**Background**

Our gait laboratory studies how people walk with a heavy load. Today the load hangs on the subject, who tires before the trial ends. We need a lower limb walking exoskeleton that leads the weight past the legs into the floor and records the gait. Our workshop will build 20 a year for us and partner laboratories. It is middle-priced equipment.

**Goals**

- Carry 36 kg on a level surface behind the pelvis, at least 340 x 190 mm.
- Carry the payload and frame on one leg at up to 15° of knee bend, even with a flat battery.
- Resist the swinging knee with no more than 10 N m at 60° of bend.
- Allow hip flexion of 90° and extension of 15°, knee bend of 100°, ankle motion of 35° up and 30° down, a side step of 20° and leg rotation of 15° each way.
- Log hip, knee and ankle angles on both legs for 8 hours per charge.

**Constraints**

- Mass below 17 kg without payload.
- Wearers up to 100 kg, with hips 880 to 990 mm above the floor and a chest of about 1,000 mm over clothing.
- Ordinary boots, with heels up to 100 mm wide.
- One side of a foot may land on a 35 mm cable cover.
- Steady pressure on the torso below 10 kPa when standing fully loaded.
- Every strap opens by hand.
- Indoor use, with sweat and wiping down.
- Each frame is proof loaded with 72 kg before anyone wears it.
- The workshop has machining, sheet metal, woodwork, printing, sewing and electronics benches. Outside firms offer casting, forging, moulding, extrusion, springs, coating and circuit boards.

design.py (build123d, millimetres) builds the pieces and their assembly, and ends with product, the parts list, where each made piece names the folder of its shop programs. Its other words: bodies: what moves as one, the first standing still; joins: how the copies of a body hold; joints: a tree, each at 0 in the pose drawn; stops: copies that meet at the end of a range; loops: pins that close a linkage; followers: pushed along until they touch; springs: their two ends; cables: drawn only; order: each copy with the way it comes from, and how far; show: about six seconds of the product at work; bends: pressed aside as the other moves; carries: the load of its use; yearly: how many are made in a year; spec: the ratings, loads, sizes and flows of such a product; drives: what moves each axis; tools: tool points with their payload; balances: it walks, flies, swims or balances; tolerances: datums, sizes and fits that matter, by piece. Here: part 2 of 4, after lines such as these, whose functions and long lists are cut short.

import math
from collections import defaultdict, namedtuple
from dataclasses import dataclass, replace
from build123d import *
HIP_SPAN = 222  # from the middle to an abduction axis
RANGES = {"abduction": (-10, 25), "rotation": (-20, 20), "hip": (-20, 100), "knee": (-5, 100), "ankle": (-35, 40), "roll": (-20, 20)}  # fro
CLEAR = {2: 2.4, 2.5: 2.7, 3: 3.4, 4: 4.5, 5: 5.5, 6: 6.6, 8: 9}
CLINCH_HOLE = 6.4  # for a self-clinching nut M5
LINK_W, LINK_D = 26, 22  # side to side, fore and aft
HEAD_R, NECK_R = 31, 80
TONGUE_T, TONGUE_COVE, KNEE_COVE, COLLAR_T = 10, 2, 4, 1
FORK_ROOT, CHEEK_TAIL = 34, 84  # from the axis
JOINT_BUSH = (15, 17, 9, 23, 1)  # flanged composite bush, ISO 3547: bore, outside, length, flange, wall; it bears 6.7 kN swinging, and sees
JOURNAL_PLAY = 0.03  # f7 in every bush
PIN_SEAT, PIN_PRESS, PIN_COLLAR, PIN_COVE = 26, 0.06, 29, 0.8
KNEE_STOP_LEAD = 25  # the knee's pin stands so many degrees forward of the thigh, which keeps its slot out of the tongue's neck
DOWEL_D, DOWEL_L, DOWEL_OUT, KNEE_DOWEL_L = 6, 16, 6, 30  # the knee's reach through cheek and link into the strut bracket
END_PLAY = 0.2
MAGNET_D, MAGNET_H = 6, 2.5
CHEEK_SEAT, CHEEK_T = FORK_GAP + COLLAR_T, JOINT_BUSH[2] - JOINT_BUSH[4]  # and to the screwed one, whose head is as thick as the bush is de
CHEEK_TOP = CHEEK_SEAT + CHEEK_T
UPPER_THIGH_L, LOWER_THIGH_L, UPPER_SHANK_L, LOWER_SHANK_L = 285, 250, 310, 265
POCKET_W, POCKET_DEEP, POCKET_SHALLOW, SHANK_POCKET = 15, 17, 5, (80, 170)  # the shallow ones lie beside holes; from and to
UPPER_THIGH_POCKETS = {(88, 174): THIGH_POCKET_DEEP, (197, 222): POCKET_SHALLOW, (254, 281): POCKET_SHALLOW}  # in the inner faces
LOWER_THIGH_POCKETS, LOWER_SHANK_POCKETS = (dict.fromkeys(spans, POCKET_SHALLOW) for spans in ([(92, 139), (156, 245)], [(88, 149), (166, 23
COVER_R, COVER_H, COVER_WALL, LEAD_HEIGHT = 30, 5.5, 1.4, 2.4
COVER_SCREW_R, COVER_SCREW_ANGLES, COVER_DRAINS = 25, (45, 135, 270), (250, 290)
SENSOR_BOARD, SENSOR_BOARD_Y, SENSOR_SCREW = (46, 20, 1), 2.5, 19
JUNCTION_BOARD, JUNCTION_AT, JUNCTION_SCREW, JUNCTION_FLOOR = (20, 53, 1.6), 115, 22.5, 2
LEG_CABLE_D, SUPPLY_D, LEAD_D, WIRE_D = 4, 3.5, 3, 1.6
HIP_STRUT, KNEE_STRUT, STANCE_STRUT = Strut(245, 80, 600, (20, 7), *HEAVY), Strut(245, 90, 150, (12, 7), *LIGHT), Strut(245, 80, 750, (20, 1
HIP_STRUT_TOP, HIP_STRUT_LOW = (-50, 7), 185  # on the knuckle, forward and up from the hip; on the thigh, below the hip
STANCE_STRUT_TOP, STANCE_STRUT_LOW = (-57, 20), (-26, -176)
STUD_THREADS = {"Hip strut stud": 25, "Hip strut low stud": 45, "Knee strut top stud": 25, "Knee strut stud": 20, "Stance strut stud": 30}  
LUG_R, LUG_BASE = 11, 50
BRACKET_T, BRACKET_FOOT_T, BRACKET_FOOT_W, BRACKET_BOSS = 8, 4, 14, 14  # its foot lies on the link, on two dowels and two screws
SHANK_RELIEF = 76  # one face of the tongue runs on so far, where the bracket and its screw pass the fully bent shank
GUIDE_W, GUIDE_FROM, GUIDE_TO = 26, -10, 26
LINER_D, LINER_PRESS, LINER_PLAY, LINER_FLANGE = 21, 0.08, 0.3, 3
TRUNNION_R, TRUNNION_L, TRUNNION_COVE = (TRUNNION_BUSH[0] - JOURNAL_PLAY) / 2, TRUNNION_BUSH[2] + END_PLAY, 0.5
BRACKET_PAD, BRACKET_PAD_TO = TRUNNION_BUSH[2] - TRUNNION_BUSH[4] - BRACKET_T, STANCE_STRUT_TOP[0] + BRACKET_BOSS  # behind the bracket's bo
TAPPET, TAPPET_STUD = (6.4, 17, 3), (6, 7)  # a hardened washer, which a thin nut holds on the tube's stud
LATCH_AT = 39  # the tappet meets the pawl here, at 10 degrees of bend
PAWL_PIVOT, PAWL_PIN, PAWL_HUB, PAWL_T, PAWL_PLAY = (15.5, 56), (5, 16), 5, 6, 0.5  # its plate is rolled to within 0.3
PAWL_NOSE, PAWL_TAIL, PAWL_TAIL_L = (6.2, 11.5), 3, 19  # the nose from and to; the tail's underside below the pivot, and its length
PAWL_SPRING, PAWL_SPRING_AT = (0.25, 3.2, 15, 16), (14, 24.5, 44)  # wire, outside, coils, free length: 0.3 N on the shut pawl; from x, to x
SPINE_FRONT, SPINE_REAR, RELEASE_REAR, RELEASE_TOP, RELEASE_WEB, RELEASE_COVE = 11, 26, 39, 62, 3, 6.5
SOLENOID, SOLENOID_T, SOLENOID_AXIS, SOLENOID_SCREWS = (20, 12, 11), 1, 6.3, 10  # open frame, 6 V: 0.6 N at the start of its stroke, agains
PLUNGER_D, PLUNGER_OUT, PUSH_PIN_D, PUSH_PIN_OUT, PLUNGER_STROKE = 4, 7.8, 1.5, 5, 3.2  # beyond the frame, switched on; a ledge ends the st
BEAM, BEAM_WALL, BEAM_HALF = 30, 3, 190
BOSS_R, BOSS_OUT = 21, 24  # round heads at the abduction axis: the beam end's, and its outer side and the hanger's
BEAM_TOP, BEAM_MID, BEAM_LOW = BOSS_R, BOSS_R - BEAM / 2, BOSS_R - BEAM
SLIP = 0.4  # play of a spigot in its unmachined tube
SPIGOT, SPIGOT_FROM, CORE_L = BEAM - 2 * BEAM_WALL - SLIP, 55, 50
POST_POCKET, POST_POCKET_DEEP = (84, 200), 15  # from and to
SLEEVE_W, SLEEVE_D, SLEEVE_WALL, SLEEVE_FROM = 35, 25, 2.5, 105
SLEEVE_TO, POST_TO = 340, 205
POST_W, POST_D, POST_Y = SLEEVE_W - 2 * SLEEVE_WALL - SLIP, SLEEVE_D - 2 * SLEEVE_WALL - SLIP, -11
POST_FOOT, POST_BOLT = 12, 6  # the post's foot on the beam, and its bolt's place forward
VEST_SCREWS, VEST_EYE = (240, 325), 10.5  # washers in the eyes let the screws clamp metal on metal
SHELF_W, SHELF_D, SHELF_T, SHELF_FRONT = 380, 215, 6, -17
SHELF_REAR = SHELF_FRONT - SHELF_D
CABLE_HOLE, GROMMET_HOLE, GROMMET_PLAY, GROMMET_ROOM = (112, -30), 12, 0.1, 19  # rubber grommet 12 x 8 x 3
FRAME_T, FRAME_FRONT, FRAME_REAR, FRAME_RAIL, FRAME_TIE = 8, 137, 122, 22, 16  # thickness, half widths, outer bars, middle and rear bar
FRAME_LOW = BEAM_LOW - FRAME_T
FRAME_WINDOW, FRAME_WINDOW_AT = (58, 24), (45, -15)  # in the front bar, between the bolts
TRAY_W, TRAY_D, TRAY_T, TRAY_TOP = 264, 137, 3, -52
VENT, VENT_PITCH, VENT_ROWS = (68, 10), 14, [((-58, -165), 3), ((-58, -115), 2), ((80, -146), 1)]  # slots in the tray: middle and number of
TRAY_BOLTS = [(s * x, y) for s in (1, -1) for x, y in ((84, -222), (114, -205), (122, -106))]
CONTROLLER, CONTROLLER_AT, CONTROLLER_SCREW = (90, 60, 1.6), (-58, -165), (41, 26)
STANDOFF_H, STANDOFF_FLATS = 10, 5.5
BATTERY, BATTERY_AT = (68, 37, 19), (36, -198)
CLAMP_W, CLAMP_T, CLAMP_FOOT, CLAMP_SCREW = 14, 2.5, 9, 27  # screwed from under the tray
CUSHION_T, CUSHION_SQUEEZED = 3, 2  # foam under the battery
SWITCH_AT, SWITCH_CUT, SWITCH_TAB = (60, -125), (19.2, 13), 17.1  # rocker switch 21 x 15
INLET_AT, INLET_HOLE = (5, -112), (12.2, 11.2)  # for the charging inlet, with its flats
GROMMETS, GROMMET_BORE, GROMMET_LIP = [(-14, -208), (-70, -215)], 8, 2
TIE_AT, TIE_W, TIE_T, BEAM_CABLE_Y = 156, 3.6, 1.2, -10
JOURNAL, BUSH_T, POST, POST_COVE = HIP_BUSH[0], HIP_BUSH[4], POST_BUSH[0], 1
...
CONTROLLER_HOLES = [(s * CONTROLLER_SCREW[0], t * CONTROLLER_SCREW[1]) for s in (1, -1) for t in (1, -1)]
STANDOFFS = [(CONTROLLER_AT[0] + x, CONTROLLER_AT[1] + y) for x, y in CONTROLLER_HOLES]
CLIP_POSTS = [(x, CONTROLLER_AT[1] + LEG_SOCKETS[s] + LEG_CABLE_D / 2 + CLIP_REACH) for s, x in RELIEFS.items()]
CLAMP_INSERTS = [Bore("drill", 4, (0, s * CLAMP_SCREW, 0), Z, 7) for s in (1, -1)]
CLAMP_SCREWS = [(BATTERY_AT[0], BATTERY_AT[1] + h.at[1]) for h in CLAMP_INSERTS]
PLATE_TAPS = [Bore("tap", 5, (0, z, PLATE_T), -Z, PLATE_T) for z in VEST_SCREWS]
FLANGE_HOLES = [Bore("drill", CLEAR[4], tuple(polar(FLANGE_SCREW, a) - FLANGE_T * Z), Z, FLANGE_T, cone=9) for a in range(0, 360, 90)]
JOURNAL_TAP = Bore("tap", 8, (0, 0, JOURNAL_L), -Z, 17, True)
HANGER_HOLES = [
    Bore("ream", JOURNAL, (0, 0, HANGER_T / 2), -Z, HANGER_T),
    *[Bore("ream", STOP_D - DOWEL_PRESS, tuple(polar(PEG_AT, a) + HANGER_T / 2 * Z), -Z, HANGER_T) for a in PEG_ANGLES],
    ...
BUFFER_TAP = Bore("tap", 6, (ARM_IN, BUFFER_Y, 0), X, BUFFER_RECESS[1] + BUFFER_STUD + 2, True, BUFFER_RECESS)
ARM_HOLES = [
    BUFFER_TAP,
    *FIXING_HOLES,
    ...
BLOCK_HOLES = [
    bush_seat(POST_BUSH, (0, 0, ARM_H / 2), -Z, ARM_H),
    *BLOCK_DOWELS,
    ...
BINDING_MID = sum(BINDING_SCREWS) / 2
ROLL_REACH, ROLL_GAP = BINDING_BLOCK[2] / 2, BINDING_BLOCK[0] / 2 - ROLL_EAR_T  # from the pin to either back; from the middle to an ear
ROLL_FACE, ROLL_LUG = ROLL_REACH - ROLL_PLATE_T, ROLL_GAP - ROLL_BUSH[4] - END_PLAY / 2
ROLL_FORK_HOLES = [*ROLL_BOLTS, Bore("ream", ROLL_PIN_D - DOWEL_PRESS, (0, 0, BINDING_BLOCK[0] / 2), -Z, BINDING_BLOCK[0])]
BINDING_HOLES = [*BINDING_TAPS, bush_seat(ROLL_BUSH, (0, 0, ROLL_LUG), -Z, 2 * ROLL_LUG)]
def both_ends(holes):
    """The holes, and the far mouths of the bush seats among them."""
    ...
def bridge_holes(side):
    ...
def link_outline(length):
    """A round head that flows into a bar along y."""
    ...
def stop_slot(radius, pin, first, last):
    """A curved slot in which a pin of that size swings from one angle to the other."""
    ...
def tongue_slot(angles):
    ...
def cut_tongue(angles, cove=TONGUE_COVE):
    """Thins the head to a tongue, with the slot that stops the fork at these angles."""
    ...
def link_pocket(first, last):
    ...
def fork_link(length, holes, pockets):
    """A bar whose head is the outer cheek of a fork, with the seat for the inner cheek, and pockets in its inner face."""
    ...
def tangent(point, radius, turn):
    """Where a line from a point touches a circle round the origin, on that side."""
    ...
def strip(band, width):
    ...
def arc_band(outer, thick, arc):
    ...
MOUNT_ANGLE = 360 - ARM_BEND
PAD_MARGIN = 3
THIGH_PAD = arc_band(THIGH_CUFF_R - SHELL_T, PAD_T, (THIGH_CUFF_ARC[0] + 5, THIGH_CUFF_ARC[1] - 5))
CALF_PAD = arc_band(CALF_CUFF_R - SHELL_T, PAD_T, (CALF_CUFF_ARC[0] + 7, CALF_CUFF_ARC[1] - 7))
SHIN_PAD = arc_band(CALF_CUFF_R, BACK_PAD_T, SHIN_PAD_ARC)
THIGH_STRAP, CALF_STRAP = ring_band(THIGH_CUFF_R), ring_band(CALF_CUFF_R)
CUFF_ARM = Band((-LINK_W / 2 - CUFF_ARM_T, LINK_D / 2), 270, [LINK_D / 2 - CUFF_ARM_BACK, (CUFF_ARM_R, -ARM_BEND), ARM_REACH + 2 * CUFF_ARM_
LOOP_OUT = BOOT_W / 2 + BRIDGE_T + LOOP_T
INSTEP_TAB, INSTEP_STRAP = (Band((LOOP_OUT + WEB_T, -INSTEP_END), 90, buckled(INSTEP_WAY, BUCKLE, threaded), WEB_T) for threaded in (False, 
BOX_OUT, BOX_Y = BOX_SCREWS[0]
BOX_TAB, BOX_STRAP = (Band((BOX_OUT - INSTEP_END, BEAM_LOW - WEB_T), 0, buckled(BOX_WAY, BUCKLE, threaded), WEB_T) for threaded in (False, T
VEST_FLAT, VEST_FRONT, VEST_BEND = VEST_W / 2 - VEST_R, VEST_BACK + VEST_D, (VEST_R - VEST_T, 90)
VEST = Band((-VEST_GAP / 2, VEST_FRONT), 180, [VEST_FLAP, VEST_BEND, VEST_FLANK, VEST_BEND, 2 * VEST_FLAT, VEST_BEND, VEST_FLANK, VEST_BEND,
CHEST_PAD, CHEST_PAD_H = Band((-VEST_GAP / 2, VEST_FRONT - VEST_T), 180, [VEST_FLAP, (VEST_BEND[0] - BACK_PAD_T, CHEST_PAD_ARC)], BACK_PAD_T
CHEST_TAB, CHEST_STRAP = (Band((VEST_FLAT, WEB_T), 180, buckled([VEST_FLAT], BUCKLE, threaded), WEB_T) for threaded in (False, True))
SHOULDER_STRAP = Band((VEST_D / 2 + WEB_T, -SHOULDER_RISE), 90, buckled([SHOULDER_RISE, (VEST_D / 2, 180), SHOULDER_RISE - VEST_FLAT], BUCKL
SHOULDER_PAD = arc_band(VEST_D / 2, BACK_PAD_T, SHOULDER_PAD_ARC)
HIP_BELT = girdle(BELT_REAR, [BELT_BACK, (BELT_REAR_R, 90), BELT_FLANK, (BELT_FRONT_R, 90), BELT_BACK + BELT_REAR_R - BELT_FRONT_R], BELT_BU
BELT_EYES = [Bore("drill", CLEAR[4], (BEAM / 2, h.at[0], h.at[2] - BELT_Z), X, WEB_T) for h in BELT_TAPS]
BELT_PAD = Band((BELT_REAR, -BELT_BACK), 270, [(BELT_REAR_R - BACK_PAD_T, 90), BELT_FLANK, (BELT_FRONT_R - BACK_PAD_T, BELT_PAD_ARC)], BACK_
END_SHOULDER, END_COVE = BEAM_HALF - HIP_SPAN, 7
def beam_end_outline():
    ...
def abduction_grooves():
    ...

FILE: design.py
def make_beam_end():
    with BuildPart() as end:
        extrude(beam_end_outline(), amount=BEAM / 2, both=True)
        for s in (1, -1):  # grooves in both faces, so that it serves on either side
            with Locations((END_SHOULDER, 0, s * SPIGOT / 2)):
                Box(HIP_SPAN, 2 * BEAM, BEAM, align=(Align.MAX, Align.CENTER, Align.MIN if s > 0 else Align.MAX), mode=Mode.SUBTRACT)
            for groove in abduction_grooves():
                extrude(Pos(0, 0, s * BEAM / 2) * groove, amount=GROOVE_DEEP, dir=-s * Z, mode=Mode.SUBTRACT)
        bore(both_ends(BEAM_END_HOLES))
    return end.part


def post_pocket():
    return Plane((0, POST_Y + POST_D / 2, 0), x_dir=-X, z_dir=Y) * link_pocket(*POST_POCKET)


def make_spine_post():
    with BuildPart() as post:
        with BuildSketch(Plane.XZ.offset(-POST_Y)) as face:
            with Locations((0, BEAM_LOW)):
                Rectangle(POST_W, POST_TO - BEAM_LOW, align=(Align.CENTER, Align.MIN))
            chamfer(face.vertices(), 1)
        extrude(amount=POST_D / 2, both=True)
        with Locations((0, 0, BEAM_MID)):  # the lap over the beam
            Box(2 * POST_W, BEAM, BEAM, mode=Mode.SUBTRACT)
        with Locations((0, 0, BEAM_TOP)):
            Box(POST_W, BEAM, POST_FOOT, align=UP)
        extrude(post_pocket(), amount=POST_POCKET_DEEP, dir=-Y, mode=Mode.SUBTRACT)
        bore(POST_HOLES)
    return post.part


def make_spine_sleeve():
    with BuildPart() as sleeve:
        with BuildSketch(Plane.XY.offset(SLEEVE_FROM)), Locations((0, POST_Y)):
            Rectangle(SLEEVE_W, SLEEVE_D)
            Rectangle(SLEEVE_W - 2 * SLEEVE_WALL, SLEEVE_D - 2 * SLEEVE_WALL, mode=Mode.SUBTRACT)
        extrude(amount=SLEEVE_TO - SLEEVE_FROM)
        bore(SLEEVE_HOLES)
    return sleeve.part


def frame_outline():
    with BuildSketch() as frame:
        Polygon((FRAME_FRONT, BEAM / 2), (-FRAME_FRONT, BEAM / 2), (-FRAME_REAR, SHELF_REAR), (FRAME_REAR, SHELF_REAR), align=None)
        for s in (1, -1):
            corners = [(FRAME_TIE / 2, -FRAME_RAIL - BEAM / 2), (FRAME_TIE / 2, SHELF_REAR + FRAME_TIE), (FRAME_REAR - FRAME_RAIL, SHELF_REAR + FRAME_TIE), (FRAME_REAR - FRAME_RAIL, -FRAME_RAIL - BEAM / 2)]
            Polygon(*[(s * x, y) for x, y in corners][::s], align=None, mode=Mode.SUBTRACT)
        fillet(frame.vertices(), 8)
        with Locations(*[(s * CABLE_HOLE[0], CABLE_HOLE[1]) for s in (1, -1)]):
            Circle(GROMMET_ROOM / 2, mode=Mode.SUBTRACT)
        with Locations(*[(s * FRAME_WINDOW_AT[0], FRAME_WINDOW_AT[1]) for s in (1, -1)]):
            RectangleRounded(*FRAME_WINDOW, 8, mode=Mode.SUBTRACT)
    return frame.sketch


def make_shelf_frame():
    with BuildPart() as frame:
        extrude(Pos(0, 0, FRAME_LOW) * frame_outline(), amount=FRAME_T, dir=Z)
        bore(FRAME_TAPS, BELT_TAPS)
    return frame.part


def make_shelf():
    with BuildPart() as shelf:
        with BuildSketch(Plane.XY.offset(BEAM_LOW)) as top:
            with Locations((0, SHELF_FRONT - SHELF_D / 2)):
                Rectangle(SHELF_W, SHELF_D)
            with Locations((0, SHELF_FRONT)):  # room for the spine
                Rectangle(POST_W + 8, 24, mode=Mode.SUBTRACT)
            fillet(top.vertices(), 4)
        extrude(amount=SHELF_T)
        bore(SHELF_HOLES)
    return shelf.part


def inlet_hole():
    with BuildSketch() as hole:
        Circle(INLET_HOLE[0] / 2)
        Rectangle(2 * INLET_HOLE[0], INLET_HOLE[1], mode=Mode.INTERSECT)
    return hole.sketch


def tray_outline():
    with BuildSketch() as tray:
        with Locations((0, SHELF_REAR + TRAY_D / 2)):
            RectangleRounded(TRAY_W, TRAY_D, 3)
        for d, places in ((CLEAR[4], TRAY_BOLTS), (CLEAR[3], STANDOFFS + CLIP_POSTS + CLAMP_SCREWS), (GROMMET_HOLE + GROMMET_PLAY, GROMMETS)):
            with Locations(*places):
                Circle(d / 2, mode=Mode.SUBTRACT)
        for at, count in VENT_ROWS:
            with Locations(at), GridLocations(0, VENT_PITCH, 1, count):
                SlotOverall(*VENT, mode=Mode.SUBTRACT)
        with Locations(SWITCH_AT):
            RectangleRounded(*SWITCH_CUT, 0.3, mode=Mode.SUBTRACT)
        with Locations(INLET_AT):
            add(inlet_hole(), mode=Mode.SUBTRACT)
    return tray.sketch


def make_tray():
    with BuildPart() as tray:
        extrude(Pos(0, 0, TRAY_TOP) * tray_outline(), amount=TRAY_T, dir=-Z)
    return tray.part


def make_battery_clamp():
    length, width, height = BATTERY[0], BATTERY[1], BATTERY[2] + CUSHION_SQUEEZED
    with BuildPart() as clamp:
        for plane, span, wide in ((Plane.YZ, width, CLAMP_W), (Plane.XZ, length, CLAMP_W - 6)):
            with BuildSketch(plane) as arch:
                Rectangle(span + 2 * (SLIP + CLAMP_T), height + CLAMP_T, align=(Align.CENTER, Align.MIN))
                fillet(arch.vertices().group_by(Axis.Y)[-1], 3)
            extrude(amount=wide / 2, both=True)
        Box(CLAMP_W, 2 * CLAMP_SCREW + 10, CLAMP_FOOT, align=UP)
        Box(length + 2 * SLIP, width + 2 * SLIP, height, align=UP, mode=Mode.SUBTRACT)
        bore(CLAMP_INSERTS)
    return clamp.part


def make_battery_cushion():
    return flat_pad(BATTERY[0] - 8, BATTERY[1] - 16, CUSHION_T, 3)


def bare_board(size, holes, d, y=0):
    with BuildPart() as board:
        with BuildSketch():
            with Locations((0, y)):
                RectangleRounded(size[0], size[1], 2)
            with Locations(*holes):
                Circle(d / 2, mode=Mode.SUBTRACT)
        extrude(amount=size[2])
    return board.part


def make_controller_board():
    return bare_board(CONTROLLER, CONTROLLER_HOLES, 3.2)


# ======== Vest and hip belt


def vest_panel():
    """The back of the vest, in x and height."""
    with BuildSketch() as panel:
        with Locations((0, VEST_LOW)):
            Rectangle(2 * VEST_FLAT - 2, VEST_TOP - VEST_LOW, align=(Align.CENTER, Align.MIN))
        fillet(panel.vertices().group_by(Axis.Y)[-1], 12)
    return panel.sketch


def make_vest():
    with BuildPart() as vest:
        extrude(Pos(0, 0, VEST_LOW) * VEST.face(), amount=VEST_H, dir=Z)
        extrude(Plane.XZ.offset(-VEST_BACK) * vest_panel(), amount=VEST_T, dir=Y)
        bore([Bore("drill", VEST_EYE, (0, VEST_BACK, z), Y, VEST_T) for z in VEST_SCREWS])
    return vest.part


def plate_outline():
    with BuildSketch() as plate:
        with Locations((0, (PLATE_FROM + PLATE_TO) / 2)):
            RectangleRounded(PLATE_W, PLATE_TO - PLATE_FROM, 15)
            with GridLocations(PLATE_W / 2, 0, 2, 1):
                SlotOverall(PLATE_TO - PLATE_FROM - 20, PLATE_SLOT, rotation=90, mode=Mode.SUBTRACT)
    return plate.sketch


def make_back_plate():
    with BuildPart() as plate:
        extrude(plate_outline(), amount=PLATE_T)
        bore(PLATE_TAPS)
    return plate.part


def flat_pad(width, length, thick, corner, y=0):
    with BuildPart() as pad:
        with BuildSketch(), Locations((0, y)):
            RectangleRounded(width, length, corner)
        extrude(amount=thick)
    return pad.part


def make_back_pad():
    return flat_pad(PLATE_W + 6, PLATE_TO - PLATE_FROM + 6, BACK_PAD_T, 18, (PLATE_FROM + PLATE_TO) / 2)


def lumbar_outline():
    """In x and height."""
    with BuildSketch() as outline:
        for width, top in ((SACRUM_W, BEAM_TOP), (LUMBAR_W, LUMBAR_TOP)):
            with Locations((0, BEAM_TOP - SACRUM_H)):
                Rectangle(width, top - BEAM_TOP + SACRUM_H, align=(Align.CENTER, Align.MIN))
        fillet(outline.vertices(), 8)
    return outline.sketch


def lumbar_plate_outline():
    with BuildSketch() as outline:
        add(lumbar_outline())
        with Locations(*LUMBAR_SLOTS):
            SlotOverall(*LUMBAR_SLOT, mode=Mode.SUBTRACT)
    return outline.sketch


def make_lumbar_plate():
    with BuildPart() as plate:
        extrude(lumbar_plate_outline(), amount=LUMBAR_T)
        bore(LUMBAR_SINKS)
    return plate.part


def make_lumbar_pad():
    with BuildPart() as pad:
        extrude(lumbar_outline(), amount=BACK_PAD_T)
    return pad.part


def make_hip_belt():
    with BuildPart() as belt:
        add(strip(HIP_BELT, BELT_W))
        bore(BELT_EYES)
    return belt.part


def make_belt_pad():
    return strip(BELT_PAD, BELT_PAD_H)


def make_shoulder_strap():
    return strip(SHOULDER_STRAP, WEB_W)


def make_shoulder_pad():
    return strip(SHOULDER_PAD, SHOULDER_PAD_W)


def make_chest_pad():
    return strip(CHEST_PAD, CHEST_PAD_H)


def make_chest_tab():  # holds a buckle's socket, at the chest or under a shoulder strap
    return strip(CHEST_TAB, WEB_W)


def make_chest_strap():
    return strip(CHEST_STRAP, WEB_W)


def box_half(band):
    with BuildPart() as strap:
        add(strip(band, WEB_W))
        bore([Bore("drill", CLEAR[4], (BOX_OUT, BEAM_LOW, 0), -Y, WEB_T)])
    return strap.part


def make_box_strap():
    return box_half(BOX_STRAP)


def make_box_tab():
    return box_half(BOX_TAB)


# ======== Hip


def make_abduction_pin():
    with BuildPart() as pin:
        Cylinder(FLANGE_D / 2, FLANGE_T, align=DOWN)
        Cylinder((JOURNAL - JOURNAL_PLAY) / 2, JOURNAL_L, align=UP)
        ends = pin.edges().group_by(Axis.Z)
        chamfer(ends[0] + ends[-1], 0.5)
        bore([JOURNAL_TAP], FLANGE_HOLES)
    return pin.part


def make_hip_hanger():
    with BuildPart() as hanger:
        with BuildSketch() as outline:
            Circle(BOSS_OUT)
            corner = Vector(ARM_OUT, ARM_LOW + ARM_H)
            Polygon((ARM_IN, ARM_LOW), (ARM_OUT, ARM_LOW), corner, tangent(corner, BOSS_OUT, 1), (ARM_IN, 0), align=None)
            fillet(outline.vertices().sort_by_distance((ARM_IN, -BOSS_OUT, 0))[0], 7)
            fillet(outline.vertices().group_by(Axis.Y)[0], 1.5)
        extrude(amount=HANGER_T / 2, both=True)
        bore(HANGER_HOLES)
    return hanger.part


def arm_pocket():
    with BuildSketch(Plane.YZ.offset(ARM_IN)) as pocket, Locations(((ARM_POCKET_FROM + ARM_FRONT - ARM_WALL) / 2, 0)):
        RectangleRounded(ARM_FRONT - ARM_WALL - ARM_POCKET_FROM, ARM_H - 2 * ARM_WALL, 7)
    return pocket.sketch


def make_hip_arm():
    with BuildPart() as arm:
        with BuildSketch():
            Polygon((ARM_IN, ARM_REAR), (ARM_OUT, ARM_REAR), (ARM_OUT, ARM_STEP), (ARM_SEAT, ARM_STEP), (ARM_SEAT, ARM_FRONT), (ARM_IN, ARM_FRONT), align=None)
        extrude(amount=ARM_H / 2, both=True)
        extrude(arm_pocket(), amount=ARM_SEAT - ARM_FLOOR - ARM_IN, dir=X, mode=Mode.SUBTRACT)
        bore(ARM_HOLES)
    return arm.part


def rotation_grooves():
    return [stop_slot(ROTATION_PEG_AT, DOWEL_D, *(ahead + a for a in RANGES["rotation"])) for ahead in (90, 270)]


def make_hip_block():
    with BuildPart() as block:
        with BuildSketch() as plan:
            Rectangle(BLOCK_W, BLOCK_L)
            fillet(plan.vertices().group_by(Axis.X)[-1], 4)
        extrude(amount=ARM_H / 2, both=True)
        for groove in rotation_grooves():
            extrude(Pos(0, 0, -ARM_H / 2) * groove, amount=ROTATION_PEG_IN + END_PLAY, dir=Z, mode=Mode.SUBTRACT)
        bore(both_ends(BLOCK_HOLES))
    return block.part


def make_hip_cap():
    with BuildPart() as cap:
        with BuildSketch():
            RectangleRounded(BLOCK_W, CAP_L, 4)
        extrude(amount=CAP_H)
        chamfer(cap.edges().group_by(Axis.Z)[-1], 0.8)
        with BuildSketch():
            RectangleRounded(BLOCK_W - 2 * CAP_WALL, 2 * CAP_SCREW - 12, 2)
        extrude(amount=CAP_H - CAP_WALL, mode=Mode.SUBTRACT)
        with Locations((0, 0, CAP_H - CAP_WALL)):  # the cable tie's tunnel
            Box(BLOCK_W, TIE_W + 1, TIE_T + 0.8, align=DOWN, mode=Mode.SUBTRACT)
        bore([Bore("drill", CLEAR[3], (0, s * CAP_SCREW, CAP_H), -Z, CAP_H, sunk=(6.5, CAP_H - 4)) for s in (1, -1)])
    return cap.part


def knuckle_outline():
    """The head, the block under the post, and a lug behind for the strut."""
    half, rear, low = KNUCKLE_L / 2, HIP_STRUT_TOP[0] - LUG_EDGE, HIP_STRUT_TOP[1] - LUG_EDGE
    with BuildSketch() as outline:
        Circle(HEAD_R)
        Polygon((half, low), (half, KNUCKLE_TOP), (-half, KNUCKLE_TOP), (rear, low + 2 * LUG_EDGE), (rear, low), align=None)
        fillet(outline.vertices().group_by(Axis.X)[0], 6)
        for corner in ((half, math.sqrt(HEAD_R**2 - half**2)), (-HEAD_R, low)):
            fillet(outline.vertices().sort_by_distance(Vector(corner))[0], 10)
    return outline.sketch


def fork_room():
    """What the thigh's fork sweeps over on the knuckle."""
    corner = Vector(-FORK_ROOT, FORK_ROOT)
    with BuildSketch() as room:
        with Locations(corner):
            Rectangle(2 * FORK_ROOT + 8, 2 * FORK_ROOT + 8, align=(Align.MIN, Align.MAX))
        fillet(room.vertices().sort_by_distance(corner)[1:], 8)
        fillet(room.vertices().sort_by_distance(corner)[0], FORK_ROOT)
    return room.sketch


def make_hip_knuckle():
    r = (POST - JOURNAL_PLAY) / 2
    with BuildPart() as knuckle:
        with BuildSketch() as post:  # the post of the rotation axis: 57 MPa with the payload on one leg
            Polygon((0, KNUCKLE_TOP - 1), (r + 2 * POST_COVE, KNUCKLE_TOP - 1), (r + 2 * POST_COVE, KNUCKLE_TOP), (r, KNUCKLE_TOP), (r, KNUCKLE_TOP + POST_L), (0, KNUCKLE_TOP + POST_L), align=None)
            fillet(post.vertices().sort_by_distance((r, KNUCKLE_TOP, 0))[0], POST_COVE)
            chamfer(post.vertices().sort_by_distance((r, KNUCKLE_TOP + POST_L, 0))[0], 0.5)
        revolve(axis=Axis.Y)
        Box(2 * KNUCKLE_L, 4 * POST_L + 4 * KNUCKLE_TOP, LINK_W, mode=Mode.INTERSECT)
        extrude(knuckle_outline(), amount=LINK_W / 2, both=True)
        with BuildPart(mode=Mode.PRIVATE) as room:
            extrude(fork_room(), amount=LINK_W / 2, both=True)
            fillet(room.edges().group_by(Axis.Z)[0] + room.edges().group_by(Axis.Z)[-1], TONGUE_COVE)
        with Locations(*[(0, 0, s * (TONGUE_T + LINK_W) / 2) for s in (1, -1)]):
            add(room.part, mode=Mode.SUBTRACT)
        extrude(tongue_slot(RANGES["hip"]), amount=LINK_W, both=True, mode=Mode.SUBTRACT)
        bore(both_ends(KNUCKLE_HOLES))
    return knuckle.part


# ======== Leg


def make_upper_thigh_link():
    return fork_link(UPPER_THIGH_L, UPPER_THIGH_HOLES, UPPER_THIGH_POCKETS)

def make_lower_thigh_link():
    return fork_link(LOWER_THIGH_L, LOWER_THIGH_HOLES, LOWER_THIGH_POCKETS)


def shank_pocket():
    return Plane((-LINK_D / 2, 0, 0), x_dir=Z, z_dir=-X) * link_pocket(*SHANK_POCKET)


def shank_outline():
    """The upper shank link, with a lug behind it for the stance strut."""
    roots = [Vector(LINK_D / 2, LUG_AT.Y + s * LUG_BASE / 2) for s in (-1, 1)]
    with BuildSketch() as outline:
        add(link_outline(UPPER_SHANK_L))
        Polygon(roots[0], LUG_AT + Vector(LUG_R, -LUG_R), LUG_AT + Vector(LUG_R, LUG_R), roots[1], align=None)
        fillet(outline.vertices().filter_by(lambda v: v.X > 0 and abs(v.Y - LUG_AT.Y) < LUG_BASE), LUG_R - 1)
    return outline.sketch


KNEE_SWING = tuple(a - KNEE_STOP_LEAD for a in RANGES["knee"])


def make_upper_shank_link():
    with BuildPart() as link:
        extrude(shank_outline(), amount=LINK_W / 2, both=True)
        cut_tongue(KNEE_SWING, KNEE_COVE)
        with BuildSketch(Plane.YZ) as relief, Locations((SHANK_RELIEF - 2 * HEAD_R, -(TONGUE_T + LINK_W) / 2)):
            RectangleRounded(4 * HEAD_R, LINK_W, KNEE_COVE)
        extrude(relief.sketch, amount=2 * HEAD_R, both=True, mode=Mode.SUBTRACT)
        extrude(shank_pocket(), amount=POCKET_DEEP, dir=X, mode=Mode.SUBTRACT)
        bore(both_ends(UPPER_SHANK_HOLES))
    return link.part


def make_lower_shank_link():
    return fork_link(LOWER_SHANK_L, LOWER_SHANK_HOLES, LOWER_SHANK_POCKETS)


def make_cheek():
    with BuildPart() as cheek:
        extrude(Pos(0, 0, CHEEK_SEAT) * link_outline(LOWER_THIGH_L), amount=CHEEK_T, dir=Z)
        split(bisect_by=Plane((0, CHEEK_TAIL - END_PLAY, 0), z_dir=-Y))
        with Locations((0, FORK_ROOT, LINK_W / 2)):  # the tail lies flush with the link
            Box(2 * HEAD_R, CHEEK_TAIL, CHEEK_T, align=(Align.CENTER, Align.MIN, Align.MIN), mode=Mode.SUBTRACT)
        bore(CHEEK_HOLES)
    return cheek.part


def bracket_outline():
    """Forward and up from the knee: a foot on the link, and an arm round the joint's head to the boss."""
    boss, half, low = Vector(STANCE_STRUT_TOP), BRACKET_FOOT_W / 2, FORK_ROOT + 0.5
    top, throat = Vector(-half, CHEEK_TAIL), Vector(-HEAD_R / 2 - 3, low)
    with BuildSketch() as outline:
        with Locations(boss):
            Circle(BRACKET_BOSS)
        Polygon((half, low), (half, CHEEK_TAIL), top, boss + tangent(top - boss, BRACKET_BOSS, 1), boss + tangent(throat - boss, BRACKET_BOSS, -1), throat, align=None)
        fillet(outline.vertices().sort_by_distance(throat)[0], 7)
        fillet(outline.vertices().group_by(Axis.X)[-1], 5)
    return outline.sketch


def make_strut_bracket():  # its dowels take the stance strut's twist, 43 N m in a step and 60 at most, with up to 2.6 kN each
    with BuildPart() as bracket:
        extrude(Pos(0, 0, BRACKET_PAD) * bracket_outline(), amount=BRACKET_T + BRACKET_PAD, dir=-Z)
        with Locations((BRACKET_PAD_TO, 0, 0)):  # the face that lies on the link
            Box(CHEEK_TAIL, 4 * CHEEK_TAIL, BRACKET_T, align=(Align.MIN, Align.CENTER, Align.MIN), mode=Mode.SUBTRACT)
        with Locations((-BRACKET_FOOT_W / 2, 0, -BRACKET_FOOT_T)):  # the screws' heads lie under the release head's way
            Box(LINK_D, 4 * CHEEK_TAIL, BRACKET_T, align=(Align.MIN, Align.CENTER, Align.MAX), mode=Mode.SUBTRACT)
        bore(BRACKET_HOLES)
    return bracket.part


PLUNGER_LEDGE = SOLENOID_AT.Y - SOLENOID[0] / 2 - PLUNGER_OUT - PLUNGER_STROKE


def release_outline():
    """The guide, and behind it the spine that holds pawl and solenoid."""
    half = GUIDE_W / 2
    coves = [(half, PLUNGER_LEDGE - 12), (SPINE_FRONT, GUIDE_TO)]
    with BuildSketch() as outline:
        Polygon((-half, GUIDE_FROM), (half, GUIDE_FROM), coves[0], (RELEASE_REAR, PLUNGER_LEDGE - 3), (RELEASE_REAR, SOLENOID_AT.Y + SOLENOID[0] / 2), (SPINE_REAR, RELEASE_TOP), (SPINE_FRONT, RELEASE_TOP), coves[1], (-half, GUIDE_TO), align=None)
        fillet([outline.vertices().sort_by_distance(Vector(cove))[0] for cove in coves], RELEASE_COVE)
    return outline.sketch


def solenoid_room():
    with BuildSketch() as room, Locations((SPINE_REAR, PLUNGER_LEDGE)):
        RectangleRounded(SOLENOID[0], RELEASE_TOP - PLUNGER_LEDGE + 6, 3.2, align=Align.MIN)
    return room.sketch


def pawl_slots():
    """Seen from the top, each with its floor: the tail's slot, whose floor stops the shut pawl, and the nose's."""
    wide = PAWL_T + PAWL_PLAY
    for rear, floor in ((SPINE_REAR + wide, PAWL_PIVOT[1] - PAWL_TAIL), (PAWL_SLOT_REAR, LATCH_AT - 2)):
        with BuildSketch(Plane.XZ) as slot, Locations(((SPINE_FRONT - wide + rear) / 2, 0)):
            SlotOverall(rear - SPINE_FRONT + wide, wide)
        yield slot.sketch, floor


def make_release_head():
    half = GUIDE_W / 2
    with BuildPart() as head:
        extrude(release_outline(), amount=half, both=True)
        for z, side in ((SPINE_OUT, Align.MIN), (SPINE_IN, Align.MAX)):  # the spine is narrower than the guide
            with Locations((half, GUIDE_FROM, z), (-half, GUIDE_TO, z)):
                Box(2 * RELEASE_TOP, 2 * RELEASE_TOP, GUIDE_W, align=(Align.MIN, Align.MIN, side), mode=Mode.SUBTRACT)
        extrude(Pos(0, 0, -SOLENOID_AXIS) * solenoid_room(), amount=GUIDE_W, dir=Z, mode=Mode.SUBTRACT)
        for slot, floor in pawl_slots():
            extrude(Pos(0, floor, 0) * slot, amount=RELEASE_TOP, dir=Y, mode=Mode.SUBTRACT)
        with BuildSketch(Plane.XZ) as trunnion:
            Polygon((0, -half - TRUNNION_L), (TRUNNION_R, -half - TRUNNION_L), (TRUNNION_R, -half), (TRUNNION_R + 1, -half), (TRUNNION_R + 1, 1 - half), (0, 1 - half), align=None)
            fillet(trunnion.vertices().sort_by_distance((TRUNNION_R, -half, 0))[0], TRUNNION_COVE)
            chamfer(trunnion.vertices().sort_by_distance((TRUNNION_R, -half - TRUNNION_L, 0))[0], 0.5)
        revolve(axis=Axis.Z)
        bore(RELEASE_HOLES, [replace(SPRING_SEAT, way=-X, blind=False)])
    return head.part


LINER_L, LINER_BORE = GUIDE_TO - GUIDE_FROM, STANCE_STRUT.tube + LINER_PLAY


def make_guide_liner():
    with BuildPart() as liner:
        Cylinder((LINER_D + LINER_PRESS) / 2, LINER_L, align=UP)
        chamfer(liner.edges().group_by(Axis.Z)[-1], 0.4)
        Cylinder(GUIDE_W / 2, LINER_FLANGE, align=DOWN)
        Cylinder(LINER_BORE / 2, 3 * LINER_L, mode=Mode.SUBTRACT)
    return liner.part


def pawl_outline():
    """Shut, about its pivot. The tappet's push draws it further in, until the tail lies on its ledge."""
    pivot = Vector(PAWL_PIVOT)
    nose, tip = [Vector(x, LATCH_AT) - pivot for x in PAWL_NOSE], Vector(PAWL_TAIL_L, 0)
    with BuildSketch() as outline:
        Circle(PAWL_HUB)
        Polygon(*nose, (1, -PAWL_TAIL), (PAWL_TAIL_L, -PAWL_TAIL), tip, tangent(tip, PAWL_HUB, 1), tangent(nose[0], PAWL_HUB, -1), align=None)
        with Locations(Rot(0, 0, -PAWL_SWING) * Pos(Vector(PAWL_SPRING_AT[::2]) - pivot)):  # the spring's seat
            Rectangle(PAWL_HUB, PAWL_SPRING[1] + 0.6, align=(Align.MIN, Align.CENTER), mode=Mode.SUBTRACT)
    return outline.sketch


def make_pawl():  # 950 N on its nose are 70 MPa
    with BuildPart() as pawl:
        extrude(pawl_outline(), amount=PAWL_T / 2, both=True)
        bore(PAWL_HOLES)
    return pawl.part


def make_pawl_spring():
    wire, outside, *_ = PAWL_SPRING
    return ring(outside - 2 * wire, outside, PAWL_SPRING_AT[1] - PAWL_SPRING_AT[0])


JOURNAL_R, SEAT_R = (JOINT_BUSH[0] - JOURNAL_PLAY) / 2, (PIN_SEAT + PIN_PRESS) / 2
PIN_OUT, PIN_IN = -TONGUE_T / 2 - JOINT_BUSH[2] - END_PLAY, CHEEK_TOP - 0.5
HUB_OUT, HUB_IN = (END_PLAY - TONGUE_T) / 2, TONGUE_T / 2 + COLLAR_T - END_PLAY / 2
PIN_PROFILE = [  # radius and z, from the outer end to the magnet's
    (JOURNAL_R - 0.5, PIN_OUT), (JOURNAL_R, PIN_OUT + 0.5), (JOURNAL_R, HUB_OUT), (SEAT_R - 0.3, HUB_OUT), (SEAT_R, HUB_OUT + 0.6), (SEAT_R, TONGUE_T / 2),
    (PIN_COLLAR / 2, TONGUE_T / 2), (PIN_COLLAR / 2, HUB_IN), (JOURNAL_R, HUB_IN), (JOURNAL_R, PIN_IN - 0.5), (JOURNAL_R - 0.5, PIN_IN),
]
MAGNET_POCKET = MAGNET_D + 0.1
PIN_TAP = Bore("tap", 6, (0, 0, PIN_OUT), Z, 10, True)


def make_joint_pin():
    with BuildPart() as pin:
        with BuildSketch(Plane.XZ) as half:
            Polygon((0, PIN_OUT), *PIN_PROFILE, (MAGNET_POCKET / 2, PIN_IN), (MAGNET_POCKET / 2, PIN_IN - MAGNET_H), (0, PIN_IN - MAGNET_H), align=None)
            fillet([half.vertices().sort_by_distance((JOURNAL_R, z, 0))[0] for z in (HUB_OUT, HUB_IN)], PIN_COVE)
        revolve(axis=Axis.Z)
        bore([PIN_TAP])
    return pin.part


def make_sensor_board():
    return bare_board(SENSOR_BOARD, [h.at[:2] for h in CHEEK_BOARD], CLEAR[2.5], SENSOR_BOARD_Y)


COVER_SINKS = [Bore("drill", CLEAR[3], (*h.at[:2], COVER_H), -Z, COVER_H, cone=6.8) for h in CHEEK_COVER]


def make_sensor_cover():
    with BuildPart() as cover:
        Cylinder(COVER_R, COVER_H, align=UP)
        chamfer(cover.edges().group_by(Axis.Z)[-1], 0.6)
        with BuildSketch():
            Circle(COVER_R - COVER_WALL - 0.6)
            with Locations(*[h.at[:2] for h in COVER_SINKS]):
                Circle(4.6, mode=Mode.SUBTRACT)
        extrude(amount=COVER_H - COVER_WALL, mode=Mode.SUBTRACT)
        with BuildSketch(Plane.XY.offset(COVER_H)):
            Circle(20)
            Circle(18.5, mode=Mode.SUBTRACT)
        extrude(amount=-0.4, mode=Mode.SUBTRACT)
        with BuildSketch(Plane.XZ.offset(-COVER_R)):  # hugs the lead, which is bedded in silicone
            SlotCenterToCenter(2 * LEAD_HEIGHT, LEAD_D, rotation=90)
        extrude(amount=4, mode=Mode.SUBTRACT)
        with Locations(*[Rot(0, 0, a) * Pos(COVER_R, 0) for a in COVER_DRAINS]):  # drains, opposite the lead
            Box(8, 4, 1.2, align=UP, mode=Mode.SUBTRACT)
        bore(COVER_SINKS)
    return cover.part


JUNCTION_HOLES = [(0, s * JUNCTION_SCREW) for s in (1, -1)]


def make_junction_board():
    return bare_board(JUNCTION_BOARD, JUNCTION_HOLES, 3.2)


def make_junction_holder():
    width, length, _ = JUNCTION_BOARD
    with BuildPart() as holder:
        with BuildSketch():
            RectangleRounded(width + 4, length + 2, 2)
        extrude(amount=JUNCTION_FLOOR + 5)
        with Locations((0, 0, JUNCTION_FLOOR)):
            Box(width + 0.6, 2 * length, 10, align=UP, mode=Mode.SUBTRACT)
        bore([Bore("drill", CLEAR[3], (x, y, 0), Z, JUNCTION_FLOOR) for x, y in JUNCTION_HOLES])
    return holder.part


# ======== Cuffs


def cuff_shell(radius, height, arc):
    """A curved shell with round corners, and two keepers for the strap, one of them near its inner end."""
    with BuildPart() as shell:
        extrude(arc_band(radius, SHELL_T, arc).face(), amount=height / 2, both=True)
        fillet([e for e in shell.edges().filter_by(GeomType.LINE) if abs(e.length - SHELL_T) < 0.01], 16)
        for angle in (arc[0] + 18, arc[1] - 50):
            extrude(arc_band(radius + 3.6, 5, (angle - 3, angle + 3)).face(), amount=MOUNT_H / 2 - 2, both=True)
    return shell.part


def cut_strap_way(radius, arc, high=WEB_T + 0.7):
    extrude(arc_band(radius + high, high, arc).face(), amount=WEB_W / 2 + 0.7, both=True, mode=Mode.SUBTRACT)


THIGH_INSERTS = [Bore("drill", 5, tuple(polar(THIGH_CUFF_R + MOUNT_RISE, MOUNT_ANGLE) + polar(s * CUFF_ARM_SCREW, MOUNT_ANGLE + 90)), -polar(1, MOUNT_ANGLE), 9) for s in (1, -1)]
STEM_FOOT = Vector(-LINK_W / 2 - CALF_CUFF_AT[0], -CALF_CUFF_AT[1])  # on the shank link's face
STEM_L = STEM_FOOT.X - CALF_CUFF_R + 15
CALF_BOLTS = [Bore("drill", CLEAR[6], (STEM_FOOT.X - STEM_L, STEM_FOOT.Y, s * CALF_SCREW), X, STEM_L, sunk=(13, STEM_L - STEM_GRIP)) for s in (1, -1)]


def make_thigh_cuff():
    with BuildPart() as cuff:
        add(cuff_shell(THIGH_CUFF_R, THIGH_CUFF_H, THIGH_CUFF_ARC))
        with BuildSketch():
            with Locations(Rot(0, 0, MOUNT_ANGLE) * Pos(THIGH_CUFF_R + MOUNT_RISE, 0)):
                Rectangle(2 * MOUNT_RISE, 4 * CUFF_ARM_SCREW, align=(Align.MAX, Align.CENTER))
            Circle(THIGH_CUFF_R - 1, mode=Mode.SUBTRACT)
        extrude(amount=MOUNT_H / 2, both=True)
        cut_strap_way(THIGH_CUFF_R, THIGH_CUFF_ARC)
        bore(THIGH_INSERTS)
    return cuff.part


def make_calf_cuff():
    with BuildPart() as cuff:
        add(cuff_shell(CALF_CUFF_R, CALF_CUFF_H, CALF_CUFF_ARC))
        x, y, _ = STEM_FOOT
        with BuildSketch():  # the ribs, and the stem to the shank link
            with Locations(polar(RIB_SHIFT, RIB_ANGLE)):
                Circle(RIB_R)
            Polygon((0, 0), *[polar(4 * RIB_R, a) for a in (CALF_CUFF_ARC[0] + 16, 270, 330, CALF_CUFF_ARC[1] - 6)], align=None, mode=Mode.INTERSECT)
            Polygon((x, y - LINK_D / 2), (x, y + LINK_D / 2), (x - STEM_L, y + LINK_D / 2 - 3), (x - STEM_L, y - LINK_D - 6), align=None)
            Circle(CALF_CUFF_R - 1, mode=Mode.SUBTRACT)
        extrude(amount=STEM_H / 2, both=True)
        cut_strap_way(CALF_CUFF_R, CALF_CUFF_ARC)
        cut_strap_way(CALF_CUFF_R, RIB_OPEN, RIB_R + RIB_SHIFT + 1 - CALF_CUFF_R)
        bore(CALF_BOLTS)
    return cuff.part


CUFF_ARM_LINK = [Bore("drill", CLEAR[5], (-LINK_W / 2 - CUFF_ARM_T, 0, s * CUFF_SCREW), X, CUFF_ARM_T) for s in (1, -1)]
CUFF_ARM_CUFF = [Bore("drill", CLEAR[4], tuple(Vector(THIGH_CUFF_AT[:2]) + Vector(h.at) - h.way * CUFF_ARM_T), h.way, CUFF_ARM_T) for h in THIGH_INSERTS]


def make_cuff_arm():
    with BuildPart() as arm:
        extrude(CUFF_ARM.face(), amount=CUFF_ARM_W / 2, both=True)
        fillet([e for e in arm.edges().filter_by(GeomType.LINE) if abs(e.length - CUFF_ARM_T) < 0.01], CUFF_ARM_END_R)
        bore(CUFF_ARM_LINK, CUFF_ARM_CUFF)
    return arm.part


def make_thigh_pad():
    return strip(THIGH_PAD, THIGH_CUFF_H - 2 * PAD_MARGIN)


def make_calf_pad():
    return strip(CALF_PAD, CALF_CUFF_H - 2 * PAD_MARGIN)


def make_shin_pad():
    return strip(SHIN_PAD, SHIN_PAD_H)


def make_thigh_strap():
    return strip(THIGH_STRAP, WEB_W)


def make_calf_strap():
    return strip(CALF_STRAP, WEB_W)


# ======== Foot and binding


FOOT_SWING = [-a for a in RANGES["ankle"][::-1]]


def foot_outline():
    front, back = FOOT_POST
    top = SOLE - FOOT_H
    with BuildSketch() as outline:
        Circle(HEAD_R)
        Polygon((back - 4, 0), (back + 2, top), (FOOT_HEEL - 6, top), (FOOT_HEEL, top + 6), (FOOT_HEEL, SOLE), (-FOOT_TOE, SOLE), (-FOOT_TOE, SOLE - FOOT_TOE_H), (front, top), (front, 0), align=None)
        fillet(outline.vertices().filter_by(lambda v: 10 < v.Y < top + 1 and v.X < back + 3), 8)
    return outline.sketch


def make_ground_foot():
    with BuildPart() as foot:
        extrude(foot_outline(), amount=LINK_W / 2, both=True)
        cut_tongue(FOOT_SWING)
        bore(both_ends(FOOT_HOLES))
    return foot.part


def make_foot_tread():
    return flat_pad(LINK_W, FOOT_HEEL + FOOT_TOE, TREAD_T, 2, (FOOT_TOE - FOOT_HEEL) / 2)


def roll_fork_outline():
    """About the pin, with x toward the boot."""
    half = BINDING_BLOCK[1] / 2
    with BuildSketch() as outline:
        Circle(ROLL_EAR_R)
        flank = [(-ROLL_REACH, half), (-ROLL_FACE, half), tuple(tangent((-ROLL_FACE, half), ROLL_EAR_R, -1))[:2]]
        Polygon(*[(x, -y) for x, y in flank], *flank[::-1], align=None)
    return outline.sketch


def make_binding_fork():
    with BuildPart() as fork:
        extrude(roll_fork_outline(), amount=BINDING_BLOCK[0] / 2, both=True)
        with Locations((-ROLL_FACE, 0, 0)):
            Box(ROLL_REACH, 2 * BINDING_BLOCK[1], 2 * ROLL_GAP, align=(Align.MIN, Align.CENTER, Align.CENTER), mode=Mode.SUBTRACT)
        bore(ROLL_FORK_HOLES)
    return fork.part


def binding_outline():
    """A roof, whose slopes lie on the fork's plate at the ends of the roll."""
    half, slope = BINDING_BLOCK[1] / 2, math.radians(RANGES["roll"][1])
    ridge = -ROLL_FACE / math.cos(slope)
    eaves = ridge + half * math.tan(slope)
    with BuildSketch() as outline:
        Polygon((ridge, 0), (eaves, -half), (ROLL_REACH, -half), (ROLL_REACH, half), (eaves, half), align=None)
        fillet(outline.vertices().group_by(Axis.X)[0], ROLL_CROWN)
    return outline.sketch


def make_binding_block():
    with BuildPart() as block:
        extrude(binding_outline(), amount=BINDING_BLOCK[0] / 2, both=True)
        with Locations(*[(ROLL_REACH - ROLL_WING_T, 0, s * (ROLL_LUG + ROLL_EAR_T)) for s in (1, -1)]):  # room for the fork's ears
            Box(2 * ROLL_REACH, 2 * BINDING_BLOCK[1], 2 * ROLL_EAR_T, align=(Align.MAX, Align.CENTER, Align.CENTER), mode=Mode.SUBTRACT)
        bore(both_ends(BINDING_HOLES))
    return block.part


BRIDGE_BEND = BRIDGE_R + BRIDGE_T


def bridge_flange(outer):
    """A flange of the sole bridge, in y and height, from the end of its bend. The inner one is open for the key."""
    rear, front = BRIDGE_REAR, BRIDGE_FRONT
    edge = [(front, 50), (8, 62), (-40, 84), (rear, 84)] if outer else [(front, 46), (18, 46), (14, 16), (-28, 16), (-34, 46), (rear, 46)]
    with BuildSketch() as flange:
        Polygon((rear, BRIDGE_BEND), (front, BRIDGE_BEND), *edge, align=None)
        fillet(flange.vertices().filter_by(lambda v: v.Y > BRIDGE_BEND + 1), 5)
        if outer:
            with Locations(*[(BINDING_Y, h) for h in BINDING_SCREWS]):
                Circle(CLEAR[6] / 2, mode=Mode.SUBTRACT)
    return flange.sketch


def make_right_sole_bridge():  # it rests on the floor at its inner edge and on the hinge at its outer
    half = BOOT_W / 2
    with BuildPart() as bridge:
        with BuildSketch(Plane.XZ.offset(-BRIDGE_FRONT)):
            RectangleRounded(2 * (half + BRIDGE_T), 4 * BRIDGE_BEND, BRIDGE_BEND, align=(Align.CENTER, Align.MIN))
            with Locations((0, BRIDGE_T)):
                RectangleRounded(2 * half, 4 * BRIDGE_BEND, BRIDGE_R, align=(Align.CENTER, Align.MIN), mode=Mode.SUBTRACT)
            split(bisect_by=Plane((0, BRIDGE_BEND, 0), z_dir=-Y))
        extrude(amount=BRIDGE_FRONT - BRIDGE_REAR)
        for s in (1, -1):
            extrude(Plane.YZ.offset(s * half) * bridge_flange(s > 0), amount=BRIDGE_T, dir=s * X)
        bore(bridge_holes(1))
    return bridge.part


def make_left_sole_bridge():
    with BuildPart() as bridge:
        add(mirror(make_right_sole_bridge(), Plane.YZ, mode=Mode.PRIVATE))
    return bridge.part


def make_bridge_tread():
    return flat_pad(BOOT_W - 2 * BRIDGE_R, BRIDGE_FRONT - BRIDGE_REAR, TREAD_T, 5, (BRIDGE_FRONT + BRIDGE_REAR) / 2)


def loop_side(arch):
    """The heel loop from the side, in y and height, with its arch that high."""
    back, leg = BRIDGE_REAR - LOOP_DEEP - 2 * LOOP_T, BRIDGE_REAR - 2
    with BuildSketch() as side:
        Polygon((back, LOOP_LOW), (leg - 10, LOOP_LOW), (leg, 10), (-32, 10), (-28, arch), (16, arch), (19, 22), (BRIDGE_FRONT + 1, 22), (BRIDGE_FRONT + 1, arch + 14), (-20, arch / 2 + 50), (leg, LOOP_TOP), (back, LOOP_TOP), align=None)
        fillet(side.vertices().filter_by(lambda v: v.X > back + 1), 6)
    return side.sketch


def make_right_heel_loop():
    with BuildPart() as loop:
        for s, arch in ((1, BINDING_MID + BINDING_BLOCK[1] / 2 + 3), (-1, 42)):  # the outer arch clears the binding block
            extrude(Plane.YZ * loop_side(arch), amount=2 * LOOP_OUT, dir=s * X)
        with BuildSketch():
            for t, mode in ((LOOP_T, Mode.ADD), (0, Mode.SUBTRACT)):
                with Locations((0, BRIDGE_REAR)):
                    Ellipse(LOOP_OUT - LOOP_T + t, LOOP_DEEP + t, mode=mode)
                    Rectangle(2 * (LOOP_OUT - LOOP_T + t), 2 * BOOT_W, align=(Align.CENTER, Align.MIN), mode=mode)
        extrude(amount=LOOP_TOP + 1, mode=Mode.INTERSECT)
        bore([Bore("drill", CLEAR[5], h.at, -h.way, LOOP_T) for h in bridge_holes(1)])
    return loop.part


def make_left_heel_loop():
    with BuildPart() as loop:
        add(mirror(make_right_heel_loop(), Plane.YZ, mode=Mode.PRIVATE))
    return loop.part


def instep_half(band):
    with BuildPart() as strap:
        add(strip(band, WEB_W))
        bore([Bore("drill", CLEAR[5], (LOOP_OUT, 0, 0), X, WEB_T)])
    return strap.part


def make_instep_strap():
    return instep_half(INSTEP_STRAP)


def make_instep_tab():
    return instep_half(INSTEP_TAB)


# ======== Bought parts

HEADS = {  # diameter and height of the head, across the flats of its socket
    "ISO4762": {2: (3.8, 2, 1.5), 3: (5.5, 3, 2.5), 4: (7, 4, 3), 5: (8.5, 5, 4), 6: (10, 6, 5)},
    "ISO7380": {2.5: (4.7, 1.4, 1.5), 3: (5.7, 1.65, 2), 4: (7.6, 2.2, 2.5), 5: (9.5, 2.75, 3), 6: (10.5, 3.3, 4), 8: (14, 4.4, 5)},
    "ISO10642": {3: (6.72, 1.86, 2), 4: (8.96, 2.48, 2.5)},
}
NUTS = {4: (7, 3.2), 5: (8, 4.7), 6: (10, 5.2), 8: (13, 6.8)}  # across flats, height
THIN_NUT_H = 3
WASHERS = {4: (4.3, 9, 0.8), 5: (5.3, 10, 1), 6: (6.4, 12, 1.6), 8: (8.4, 24, 2)}  # bore, outside, thickness
PIN_WASHER, POST_WASHER, TRUNNION_WASHER, STUD_WASHER = (6.4, 18, 1.6), (8.4, 30, 1.5), (5.3, 20, 1.2), (8.4, 16, 1.6)


def make_screw(standard, d, length):
    across, high, key = HEADS[standard][d]
    head = {
        "ISO4762": [(d / 2, 0), (across / 2, 0), (across / 2, 0.9 * high), (across / 2 - 0.1 * high, high), (0, high)],
        "ISO7380": [(d / 2, 0), (across / 2, 0), (across / 2, 0.15 * high), (0.43 * across, 0.5 * high), (0.24 * across, high), (0, high)],
        "ISO10642": [(d / 2, -high), (across / 2, 0), (0, 0)],
    }[standard]
    with BuildPart() as screw:
        with BuildSketch(Plane.XZ):
            Polygon((0, -length), (0.4 * d, -length), (d / 2, 0.1 * d - length), *head, align=None)
        revolve(axis=Axis.Z)
        with BuildSketch(Plane.XY.offset(head[-1][1])):
            RegularPolygon(key / 2, 6, major_radius=False)
        extrude(amount=-0.55 * high, mode=Mode.SUBTRACT)
    return screw.part


def make_hex_bolt(d, length):
    with BuildPart() as bolt:
        with BuildSketch():
            RegularPolygon(NUTS[d][0] / 2, 6, major_radius=False)
        extrude(amount=0.7 * d)
        Cylinder(d / 2, length, align=DOWN)
        chamfer(bolt.edges().group_by(Axis.Z)[0], 0.1 * d)
    return bolt.part


def make_clinch_nut():
    with BuildPart() as nut:
        Cylinder(8.7 / 2, 2, align=UP)
        Cylinder(CLINCH_HOLE / 2, 0.9, align=DOWN)
        Cylinder(5 / 2, 10, mode=Mode.SUBTRACT)
    return nut.part


def make_nut(d, high=None):
    with BuildPart() as nut:
        with BuildSketch():
            RegularPolygon(NUTS[d][0] / 2, 6, major_radius=False)
            Circle(d / 2, mode=Mode.SUBTRACT)
        extrude(amount=high or NUTS[d][1])
    return nut.part


def make_lock_nut():
    with BuildPart() as nut:
        add(make_nut(5))
        with Locations((0, 0, NUTS[5][1])):  # the collar round the nylon ring
            Cone(3.75, 3.2, 1.5, align=UP)
        Cylinder(5 / 2, 20, mode=Mode.SUBTRACT)
    return nut.part


def make_standoff():
    with BuildPart() as standoff:
        Cylinder(0.59 * STANDOFF_FLATS, STANDOFF_H, align=UP)
        chamfer(standoff.edges().filter_by(GeomType.CIRCLE), 0.08 * STANDOFF_FLATS)
        with BuildSketch():
            RegularPolygon(STANDOFF_FLATS / 2, 6, major_radius=False, rotation=30)
            Circle(1.5, mode=Mode.SUBTRACT)
        extrude(amount=STANDOFF_H, mode=Mode.INTERSECT)
    return standoff.part


def ring(inner, outer, high, align=UP):
    with BuildPart() as part:
        Cylinder(outer / 2, high, align=align)
        Cylinder(inner / 2, high, align=align, mode=Mode.SUBTRACT)
    return part.part


def pin(d, length, align=UP):
    with BuildPart() as part:
        Cylinder(d / 2, length, align=align)
        chamfer(part.edges().filter_by(GeomType.CIRCLE), d / 12)
    return part.part


def make_bush(bore_d, outside, length, flange, wall):
    with BuildPart() as bush:
        Cylinder(outside / 2, length - wall, align=DOWN)
        chamfer(bush.edges().group_by(Axis.Z)[0], 0.3)
        Cylinder(flange / 2, wall, align=UP)
        Cylinder(bore_d / 2, 3 * length, mode=Mode.SUBTRACT)
        fillet(bush.edges().filter_by(GeomType.CIRCLE).group_by(Axis.Z)[-1].sort_by(SortBy.RADIUS)[0], 0.9 * wall)  # the bend
    return bush.part


def make_ball_stud(strut, name):
    with BuildPart() as stud:
        with BuildSketch():
            RegularPolygon(strut.flats / 2, 6, major_radius=False)
        extrude(amount=0.35 * strut.rise)
        Cylinder(0.27 * strut.ball, strut.rise, align=UP)
        Cylinder(strut.thread / 2, STUD_THREADS[name], align=DOWN)
        with Locations((0, 0, strut.rise)):
            Sphere(strut.ball / 2)
    return stud.part


def make_stud_spacer(strut):
    return ring(strut.thread + 0.4, *strut.spacer)


def ball_socket(strut):
    """Round a ball at the origin, open toward -z, its shank along x."""
    with BuildPart() as socket:
        with Locations((0, 0, -0.4 * strut.ball)):
            Cylinder(strut.socket / 2, 1.2 * strut.ball, align=UP)
        fillet(socket.edges().group_by(Axis.Z)[-1], 0.4 * strut.ball)
        with Locations(Plane((0.35 * strut.socket, 0, 0), z_dir=X)):
            Cone(0.45 * strut.ball, 0.38 * strut.tube, strut.end - 0.35 * strut.socket, align=UP)
        Sphere(strut.ball / 2 + 0.05, mode=Mode.SUBTRACT)
        Cylinder(0.45 * strut.ball, strut.ball, align=DOWN, mode=Mode.SUBTRACT)
    return socket.part


def make_strut_tube(strut, socket=True):
    """Its origin is the ball's middle; without a socket it ends in a threaded stud."""
    body = strut.length - strut.stroke - 2 * strut.end - 3
    with BuildPart() as tube:
        with Locations(Plane((strut.end, 0, 0), z_dir=X)):
            Cylinder(strut.tube / 2, body, align=UP)
        fillet(tube.edges().filter_by(GeomType.CIRCLE), 1.5)
        with Locations(Plane((strut.end + body, 0, 0), z_dir=-X)):
            Cylinder(strut.rod / 2 + 0.05, body - 5, align=UP, mode=Mode.SUBTRACT)
            with Locations((0, 0, 0.6 * strut.tube)):  # the groove that holds the rod's guide
                Torus(strut.tube / 2 + 0.6, 1.2, mode=Mode.SUBTRACT)
        if socket:
            add(ball_socket(strut))
        else:
            with Locations(Plane((strut.end, 0, 0), z_dir=-X)):
                Cylinder(TAPPET_STUD[0] / 2, TAPPET_STUD[1], align=UP)
    return tube.part


def make_strut_rod(strut):
    with BuildPart() as rod:
        with Locations(Plane((strut.end, 0, 0), z_dir=X)):
            Cylinder(strut.rod / 2, strut.length - strut.stroke - 2 * strut.end - 8, align=UP)
        add(ball_socket(strut))
    return rod.part

def make_solenoid_frame():
    length, width, high = SOLENOID
    with BuildPart() as frame:
        Box(length, width, high, align=UP)
        with Locations((0, 0, SOLENOID_T)):
            Box(length - 2 * SOLENOID_T, width, high, align=UP, mode=Mode.SUBTRACT)
        with GridLocations(SOLENOID_SCREWS, 0, 2, 1):
            Cylinder(1, SOLENOID_T, align=UP, mode=Mode.SUBTRACT)
        with Locations(Plane((-length / 2, 0, SOLENOID_AXIS), z_dir=X)):
            Cylinder(PLUNGER_D / 2, 0.3 * length, align=UP)  # the core, which the plunger meets
            Cylinder(PUSH_PIN_D / 2 + 0.1, length, mode=Mode.SUBTRACT)
        with Locations(Plane((length / 2, 0, SOLENOID_AXIS), z_dir=X)):
            Cylinder(PLUNGER_D / 2 + 0.1, 4 * SOLENOID_T, mode=Mode.SUBTRACT)
    return frame.part


COIL_L, COIL_D = SOLENOID[0] - 2 * SOLENOID_T, 2 * (SOLENOID[2] - SOLENOID_AXIS) - 0.8


def make_solenoid_coil():
    with BuildPart() as coil:
        with Locations(Location((0, 0, SOLENOID_AXIS), (0, 90, 0))):
            Cylinder(COIL_D / 2, COIL_L)
            with Locations((0, 0, 0.5 - COIL_L / 2), (0, 0, COIL_L / 2 - 0.5)):  # the bobbin's ends
                Box(COIL_D + 0.8, SOLENOID[1] - 0.5, 1)
            Cylinder(PLUNGER_D / 2 + 0.1, COIL_L, mode=Mode.SUBTRACT)
    return coil.part


def make_solenoid_plunger():
    length = SOLENOID[0]
    with BuildPart() as plunger:
        with Locations(Plane((-0.2 * length, 0, SOLENOID_AXIS), z_dir=X)):
            Cylinder(PLUNGER_D / 2, 0.7 * length + PLUNGER_OUT, align=UP)
            Cylinder(PUSH_PIN_D / 2, 0.3 * length + PUSH_PIN_OUT, align=DOWN)
    return plunger.part


def make_buffer():
    with BuildPart() as buffer:
        Cylinder(BUFFER[0] / 2, BUFFER[1], align=UP)
        fillet(buffer.edges().group_by(Axis.Z)[-1], 1)
        Cylinder(BUFFER_TAP.d / 2, BUFFER_STUD, align=DOWN)
    return buffer.part
